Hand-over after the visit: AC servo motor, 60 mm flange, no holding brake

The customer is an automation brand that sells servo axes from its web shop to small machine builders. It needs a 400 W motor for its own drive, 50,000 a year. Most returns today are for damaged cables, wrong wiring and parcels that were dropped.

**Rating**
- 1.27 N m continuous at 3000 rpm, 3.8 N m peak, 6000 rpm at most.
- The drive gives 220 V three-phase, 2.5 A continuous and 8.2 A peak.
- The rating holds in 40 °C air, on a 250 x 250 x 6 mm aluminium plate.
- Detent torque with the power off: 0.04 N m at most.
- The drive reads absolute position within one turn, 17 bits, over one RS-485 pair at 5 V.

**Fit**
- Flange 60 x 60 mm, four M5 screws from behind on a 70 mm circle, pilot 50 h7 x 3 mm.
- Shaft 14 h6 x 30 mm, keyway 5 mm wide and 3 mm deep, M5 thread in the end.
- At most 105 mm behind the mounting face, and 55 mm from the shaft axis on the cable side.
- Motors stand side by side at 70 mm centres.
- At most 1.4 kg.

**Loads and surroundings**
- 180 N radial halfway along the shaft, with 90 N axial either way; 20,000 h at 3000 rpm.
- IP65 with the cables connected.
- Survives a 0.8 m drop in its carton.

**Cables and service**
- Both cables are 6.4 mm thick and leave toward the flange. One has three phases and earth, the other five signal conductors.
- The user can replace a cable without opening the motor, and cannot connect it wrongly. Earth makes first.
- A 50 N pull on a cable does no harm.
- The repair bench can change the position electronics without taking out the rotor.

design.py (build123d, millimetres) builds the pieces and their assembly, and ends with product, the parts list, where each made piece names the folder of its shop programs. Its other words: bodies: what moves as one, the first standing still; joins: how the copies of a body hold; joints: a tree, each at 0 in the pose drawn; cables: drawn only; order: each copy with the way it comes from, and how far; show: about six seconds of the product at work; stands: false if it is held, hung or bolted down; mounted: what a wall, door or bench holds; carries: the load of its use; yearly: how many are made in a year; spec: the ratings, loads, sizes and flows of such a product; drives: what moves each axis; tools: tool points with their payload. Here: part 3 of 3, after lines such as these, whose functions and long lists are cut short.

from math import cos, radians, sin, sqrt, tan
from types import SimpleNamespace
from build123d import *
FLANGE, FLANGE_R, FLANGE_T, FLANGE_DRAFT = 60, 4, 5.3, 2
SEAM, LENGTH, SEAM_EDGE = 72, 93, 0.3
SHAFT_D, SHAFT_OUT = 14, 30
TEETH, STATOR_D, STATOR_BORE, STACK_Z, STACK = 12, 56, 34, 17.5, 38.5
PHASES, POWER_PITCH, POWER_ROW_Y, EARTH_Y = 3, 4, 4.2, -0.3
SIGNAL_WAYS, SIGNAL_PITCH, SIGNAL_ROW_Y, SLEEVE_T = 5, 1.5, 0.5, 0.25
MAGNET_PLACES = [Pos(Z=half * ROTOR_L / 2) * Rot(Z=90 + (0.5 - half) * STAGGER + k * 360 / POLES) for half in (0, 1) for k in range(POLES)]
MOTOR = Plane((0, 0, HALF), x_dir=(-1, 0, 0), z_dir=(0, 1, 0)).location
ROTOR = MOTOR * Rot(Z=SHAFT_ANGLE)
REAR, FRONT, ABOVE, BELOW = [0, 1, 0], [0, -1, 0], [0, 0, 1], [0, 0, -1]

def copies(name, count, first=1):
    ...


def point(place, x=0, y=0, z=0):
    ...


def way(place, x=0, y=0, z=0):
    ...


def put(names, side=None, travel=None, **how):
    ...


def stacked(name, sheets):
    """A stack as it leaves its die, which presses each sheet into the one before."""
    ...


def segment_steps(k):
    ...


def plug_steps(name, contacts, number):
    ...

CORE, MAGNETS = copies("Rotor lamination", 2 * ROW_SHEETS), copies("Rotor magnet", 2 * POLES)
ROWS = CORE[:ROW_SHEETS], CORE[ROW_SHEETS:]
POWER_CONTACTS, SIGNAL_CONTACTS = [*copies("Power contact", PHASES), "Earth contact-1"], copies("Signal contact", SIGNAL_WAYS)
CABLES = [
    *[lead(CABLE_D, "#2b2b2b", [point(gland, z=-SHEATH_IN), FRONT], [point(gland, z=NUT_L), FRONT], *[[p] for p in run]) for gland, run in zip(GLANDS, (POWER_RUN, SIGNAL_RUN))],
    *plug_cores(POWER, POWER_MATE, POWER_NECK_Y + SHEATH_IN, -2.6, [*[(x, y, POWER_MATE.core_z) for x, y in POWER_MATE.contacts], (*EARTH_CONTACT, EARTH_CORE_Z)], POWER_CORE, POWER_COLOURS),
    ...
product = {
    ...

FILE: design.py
    # 224 turns a phase, with magnets at 100 degrees C: 0.53 N m/A at 2.5 A, 3.9 N m at 8.2 A with the teeth saturating, and 195 V between phases at 6000 rpm.
    # A phase has 1.75 ohms. At the rating, 45 W in the copper and 12 W in iron, seal and bearings warm the housing to 92 and the winding to 105 degrees C,
    # on a 250 x 250 x 6 aluminium plate in air at 40.
    "drives": [{"joint": "shaft", "by": ["Coil-1", "Rotor magnet-1"], "rated": 1.27, "peak": 3.8, "speed": 36000, "brake": False}],  # rated torque to 3000 rpm, top speed 6000
    "tools": [{"on": "Shaft-1", "at": point(MOTOR, z=-SHAFT_OUT / 2), "payload_kg": 18}],
    # Supply rails, all from the drive in its cabinet, which also has the fuses, the overload trip and the stop circuit (safe torque off):
    # U, V, W: 220 V three-phase, 2.5 A rated, 8.2 A peak; power cable 4 x 0.5 mm2, contacts 1 to 3, three potted leads, connection board, twelve coils in star.
    # Earth: power cable, leading contact 4, whose lug has a screw of its own on a bare boss of the housing.
    # Encoder: 5 V, 60 mA, 0 V, one RS-485 pair and the screen; encoder cable, contacts 1 to 5, keyed plug on the encoder board.
    "cables": CABLES,
    "order": [
        put("Housing-1"), put("Stator dowel-1", ABOVE, 8),
        {"group": "stator", "steps": [  # the ring is closed and welded on a round mandrel
            *[step for k in range(TEETH) for step in (segment_steps(k), put(f"@segment {k + 1}", REAR, 50))], put("Connection board-1", REAR, 10)]},
        put("@stator", REAR, 65),  # along the dowel into the housing at 170 degrees C, which opens its bore by 0.18
        # The socket brings its three crimped leads through the window; they are soldered to the board from the open rear end.
        {"group": "power socket", "steps": [put("Power socket-1"), put(copies("Power pin", PHASES), BELOW, 12), put(copies("Thread insert", 2), ABOVE, 6),
                                            put("Power gasket-1", BELOW, 5), put("Power gasket-2", ABOVE, 10)]},
        put("@power socket", ABOVE, 10), put(copies("Socket screw", 4), ABOVE, 10), put("Earth lug-1", ABOVE, 10), put("Earth screw-1", ABOVE, 15),
        put("Potting-1", in_place="poured"),
        put("Wave washer-1", REAR, 75),
        {"group": "rotor", "steps": [
            put("Shaft-1"), put("Balance plate-1", REAR, 65), *[step for k, sheets in enumerate(ROWS) for step in (stacked(f"row {k + 1}", sheets), put(f"@row {k + 1}", REAR, 62))],
            *[put(magnet, way(ROTOR * place, x=1), 8) for magnet, place in zip(MAGNETS, MAGNET_PLACES)],
            put("Balance plate-2", REAR, 30), put("Magnet binding-1", in_place="wound"),
            put(["Front bearing inner ring-1", "Front bearing outer ring-1"], FRONT, 50),
            {"group": "shield", "steps": [put("Rear shield-1"), put("Shield O-ring-1", FRONT, 8), put(["Rear bearing inner ring-1", "Rear bearing outer ring-1"], FRONT, 15),
                                          put("Bearing retainer-1", FRONT, 10), put(copies("Retainer screw", 3), REAR, 30)]},
            put("@shield", REAR, 20)]},  # pressed on by the bearing's inner ring, through the hole in the web
        put("@rotor", REAR, 110),
        put(copies("Shield screw", 4), REAR, 30),
        put("Oil seal-1", FRONT, 40),
        # The socket brings its five crimped leads and their plug, which passes through the sleeve.
        {"group": "encoder socket", "steps": [put("Encoder socket-1"), put(copies("Signal pin", SIGNAL_WAYS), BELOW, 10), put("Encoder gasket-1", BELOW, 5), put("Encoder gasket-2", ABOVE, 8)]},
        put("Lead sleeve-1", ABOVE, 20), put("@encoder socket", ABOVE, 10), put(copies("Encoder socket screw", 2), ABOVE, 12),
        put("Magnet holder-1", REAR, 30), put("Encoder magnet-1", REAR, 15),
        {"group": "encoder", "steps": [
            put("Encoder carrier-1"), {"group": "board", "steps": [put("Encoder board-1"), put("Encoder header-1", REAR, 5)]},
            put("@board", REAR, 8), put(copies("Board screw", 3), REAR, 10), put("Encoder can-1", REAR, 15)]},
        put("@encoder", REAR, 20), put(copies("Carrier screw", 2), REAR, 25),
        put("Lead plug-1", REAR, 15),  # then the sensor calibrates itself at a steady speed, and the zero is stored
        {"group": "cover", "steps": [put("Encoder cover-1"), put("Cover O-ring-1", FRONT, 6)]},
        put("@cover", REAR, 10), put(copies("Cover screw", 4), REAR, 15),
        plug_steps("Power", POWER_CONTACTS, 1), put("@power plug", ABOVE, 15), put(copies("Power plug screw", 2), ABOVE, 20),
        plug_steps("Encoder", SIGNAL_CONTACTS, 2), put("@encoder plug", ABOVE, 15), put(copies("Encoder plug screw", 4), ABOVE, 20),
        put("Rating label-1", [1, 0, 0], 10), put("Hot-surface sign-1", REAR, 10),
    ],
    "show": [
        {"move": {"shaft": 90}, "seconds": 0.7}, {"move": {"shaft": 180}, "seconds": 0.7}, {"move": {"shaft": -180}, "seconds": 1.2},
        {"move": {"shaft": 1260}, "seconds": 2.4, "steady": True}, {"move": {"shaft": 1440}, "seconds": 1},
    ],
    "stands": False,
    "mounted": ["Housing-1"],
    "carries": [{"on": ["Shaft-1"], "newtons": 180}, {"on": ["Shaft-1"], "newtons": 90, "way": REAR}],
    "spec": {
        "size": [FLANGE, LENGTH + SHAFT_OUT, None], "grams": 1100, "volts": 220, "watts": 400, "ip": 65,
        "mates": [["Housing-1", "PCD 70"], ["Shaft-1", "M5"]],
        "loads": [{"joint": "shaft", "newton_metres": 3.8}],
    },
}
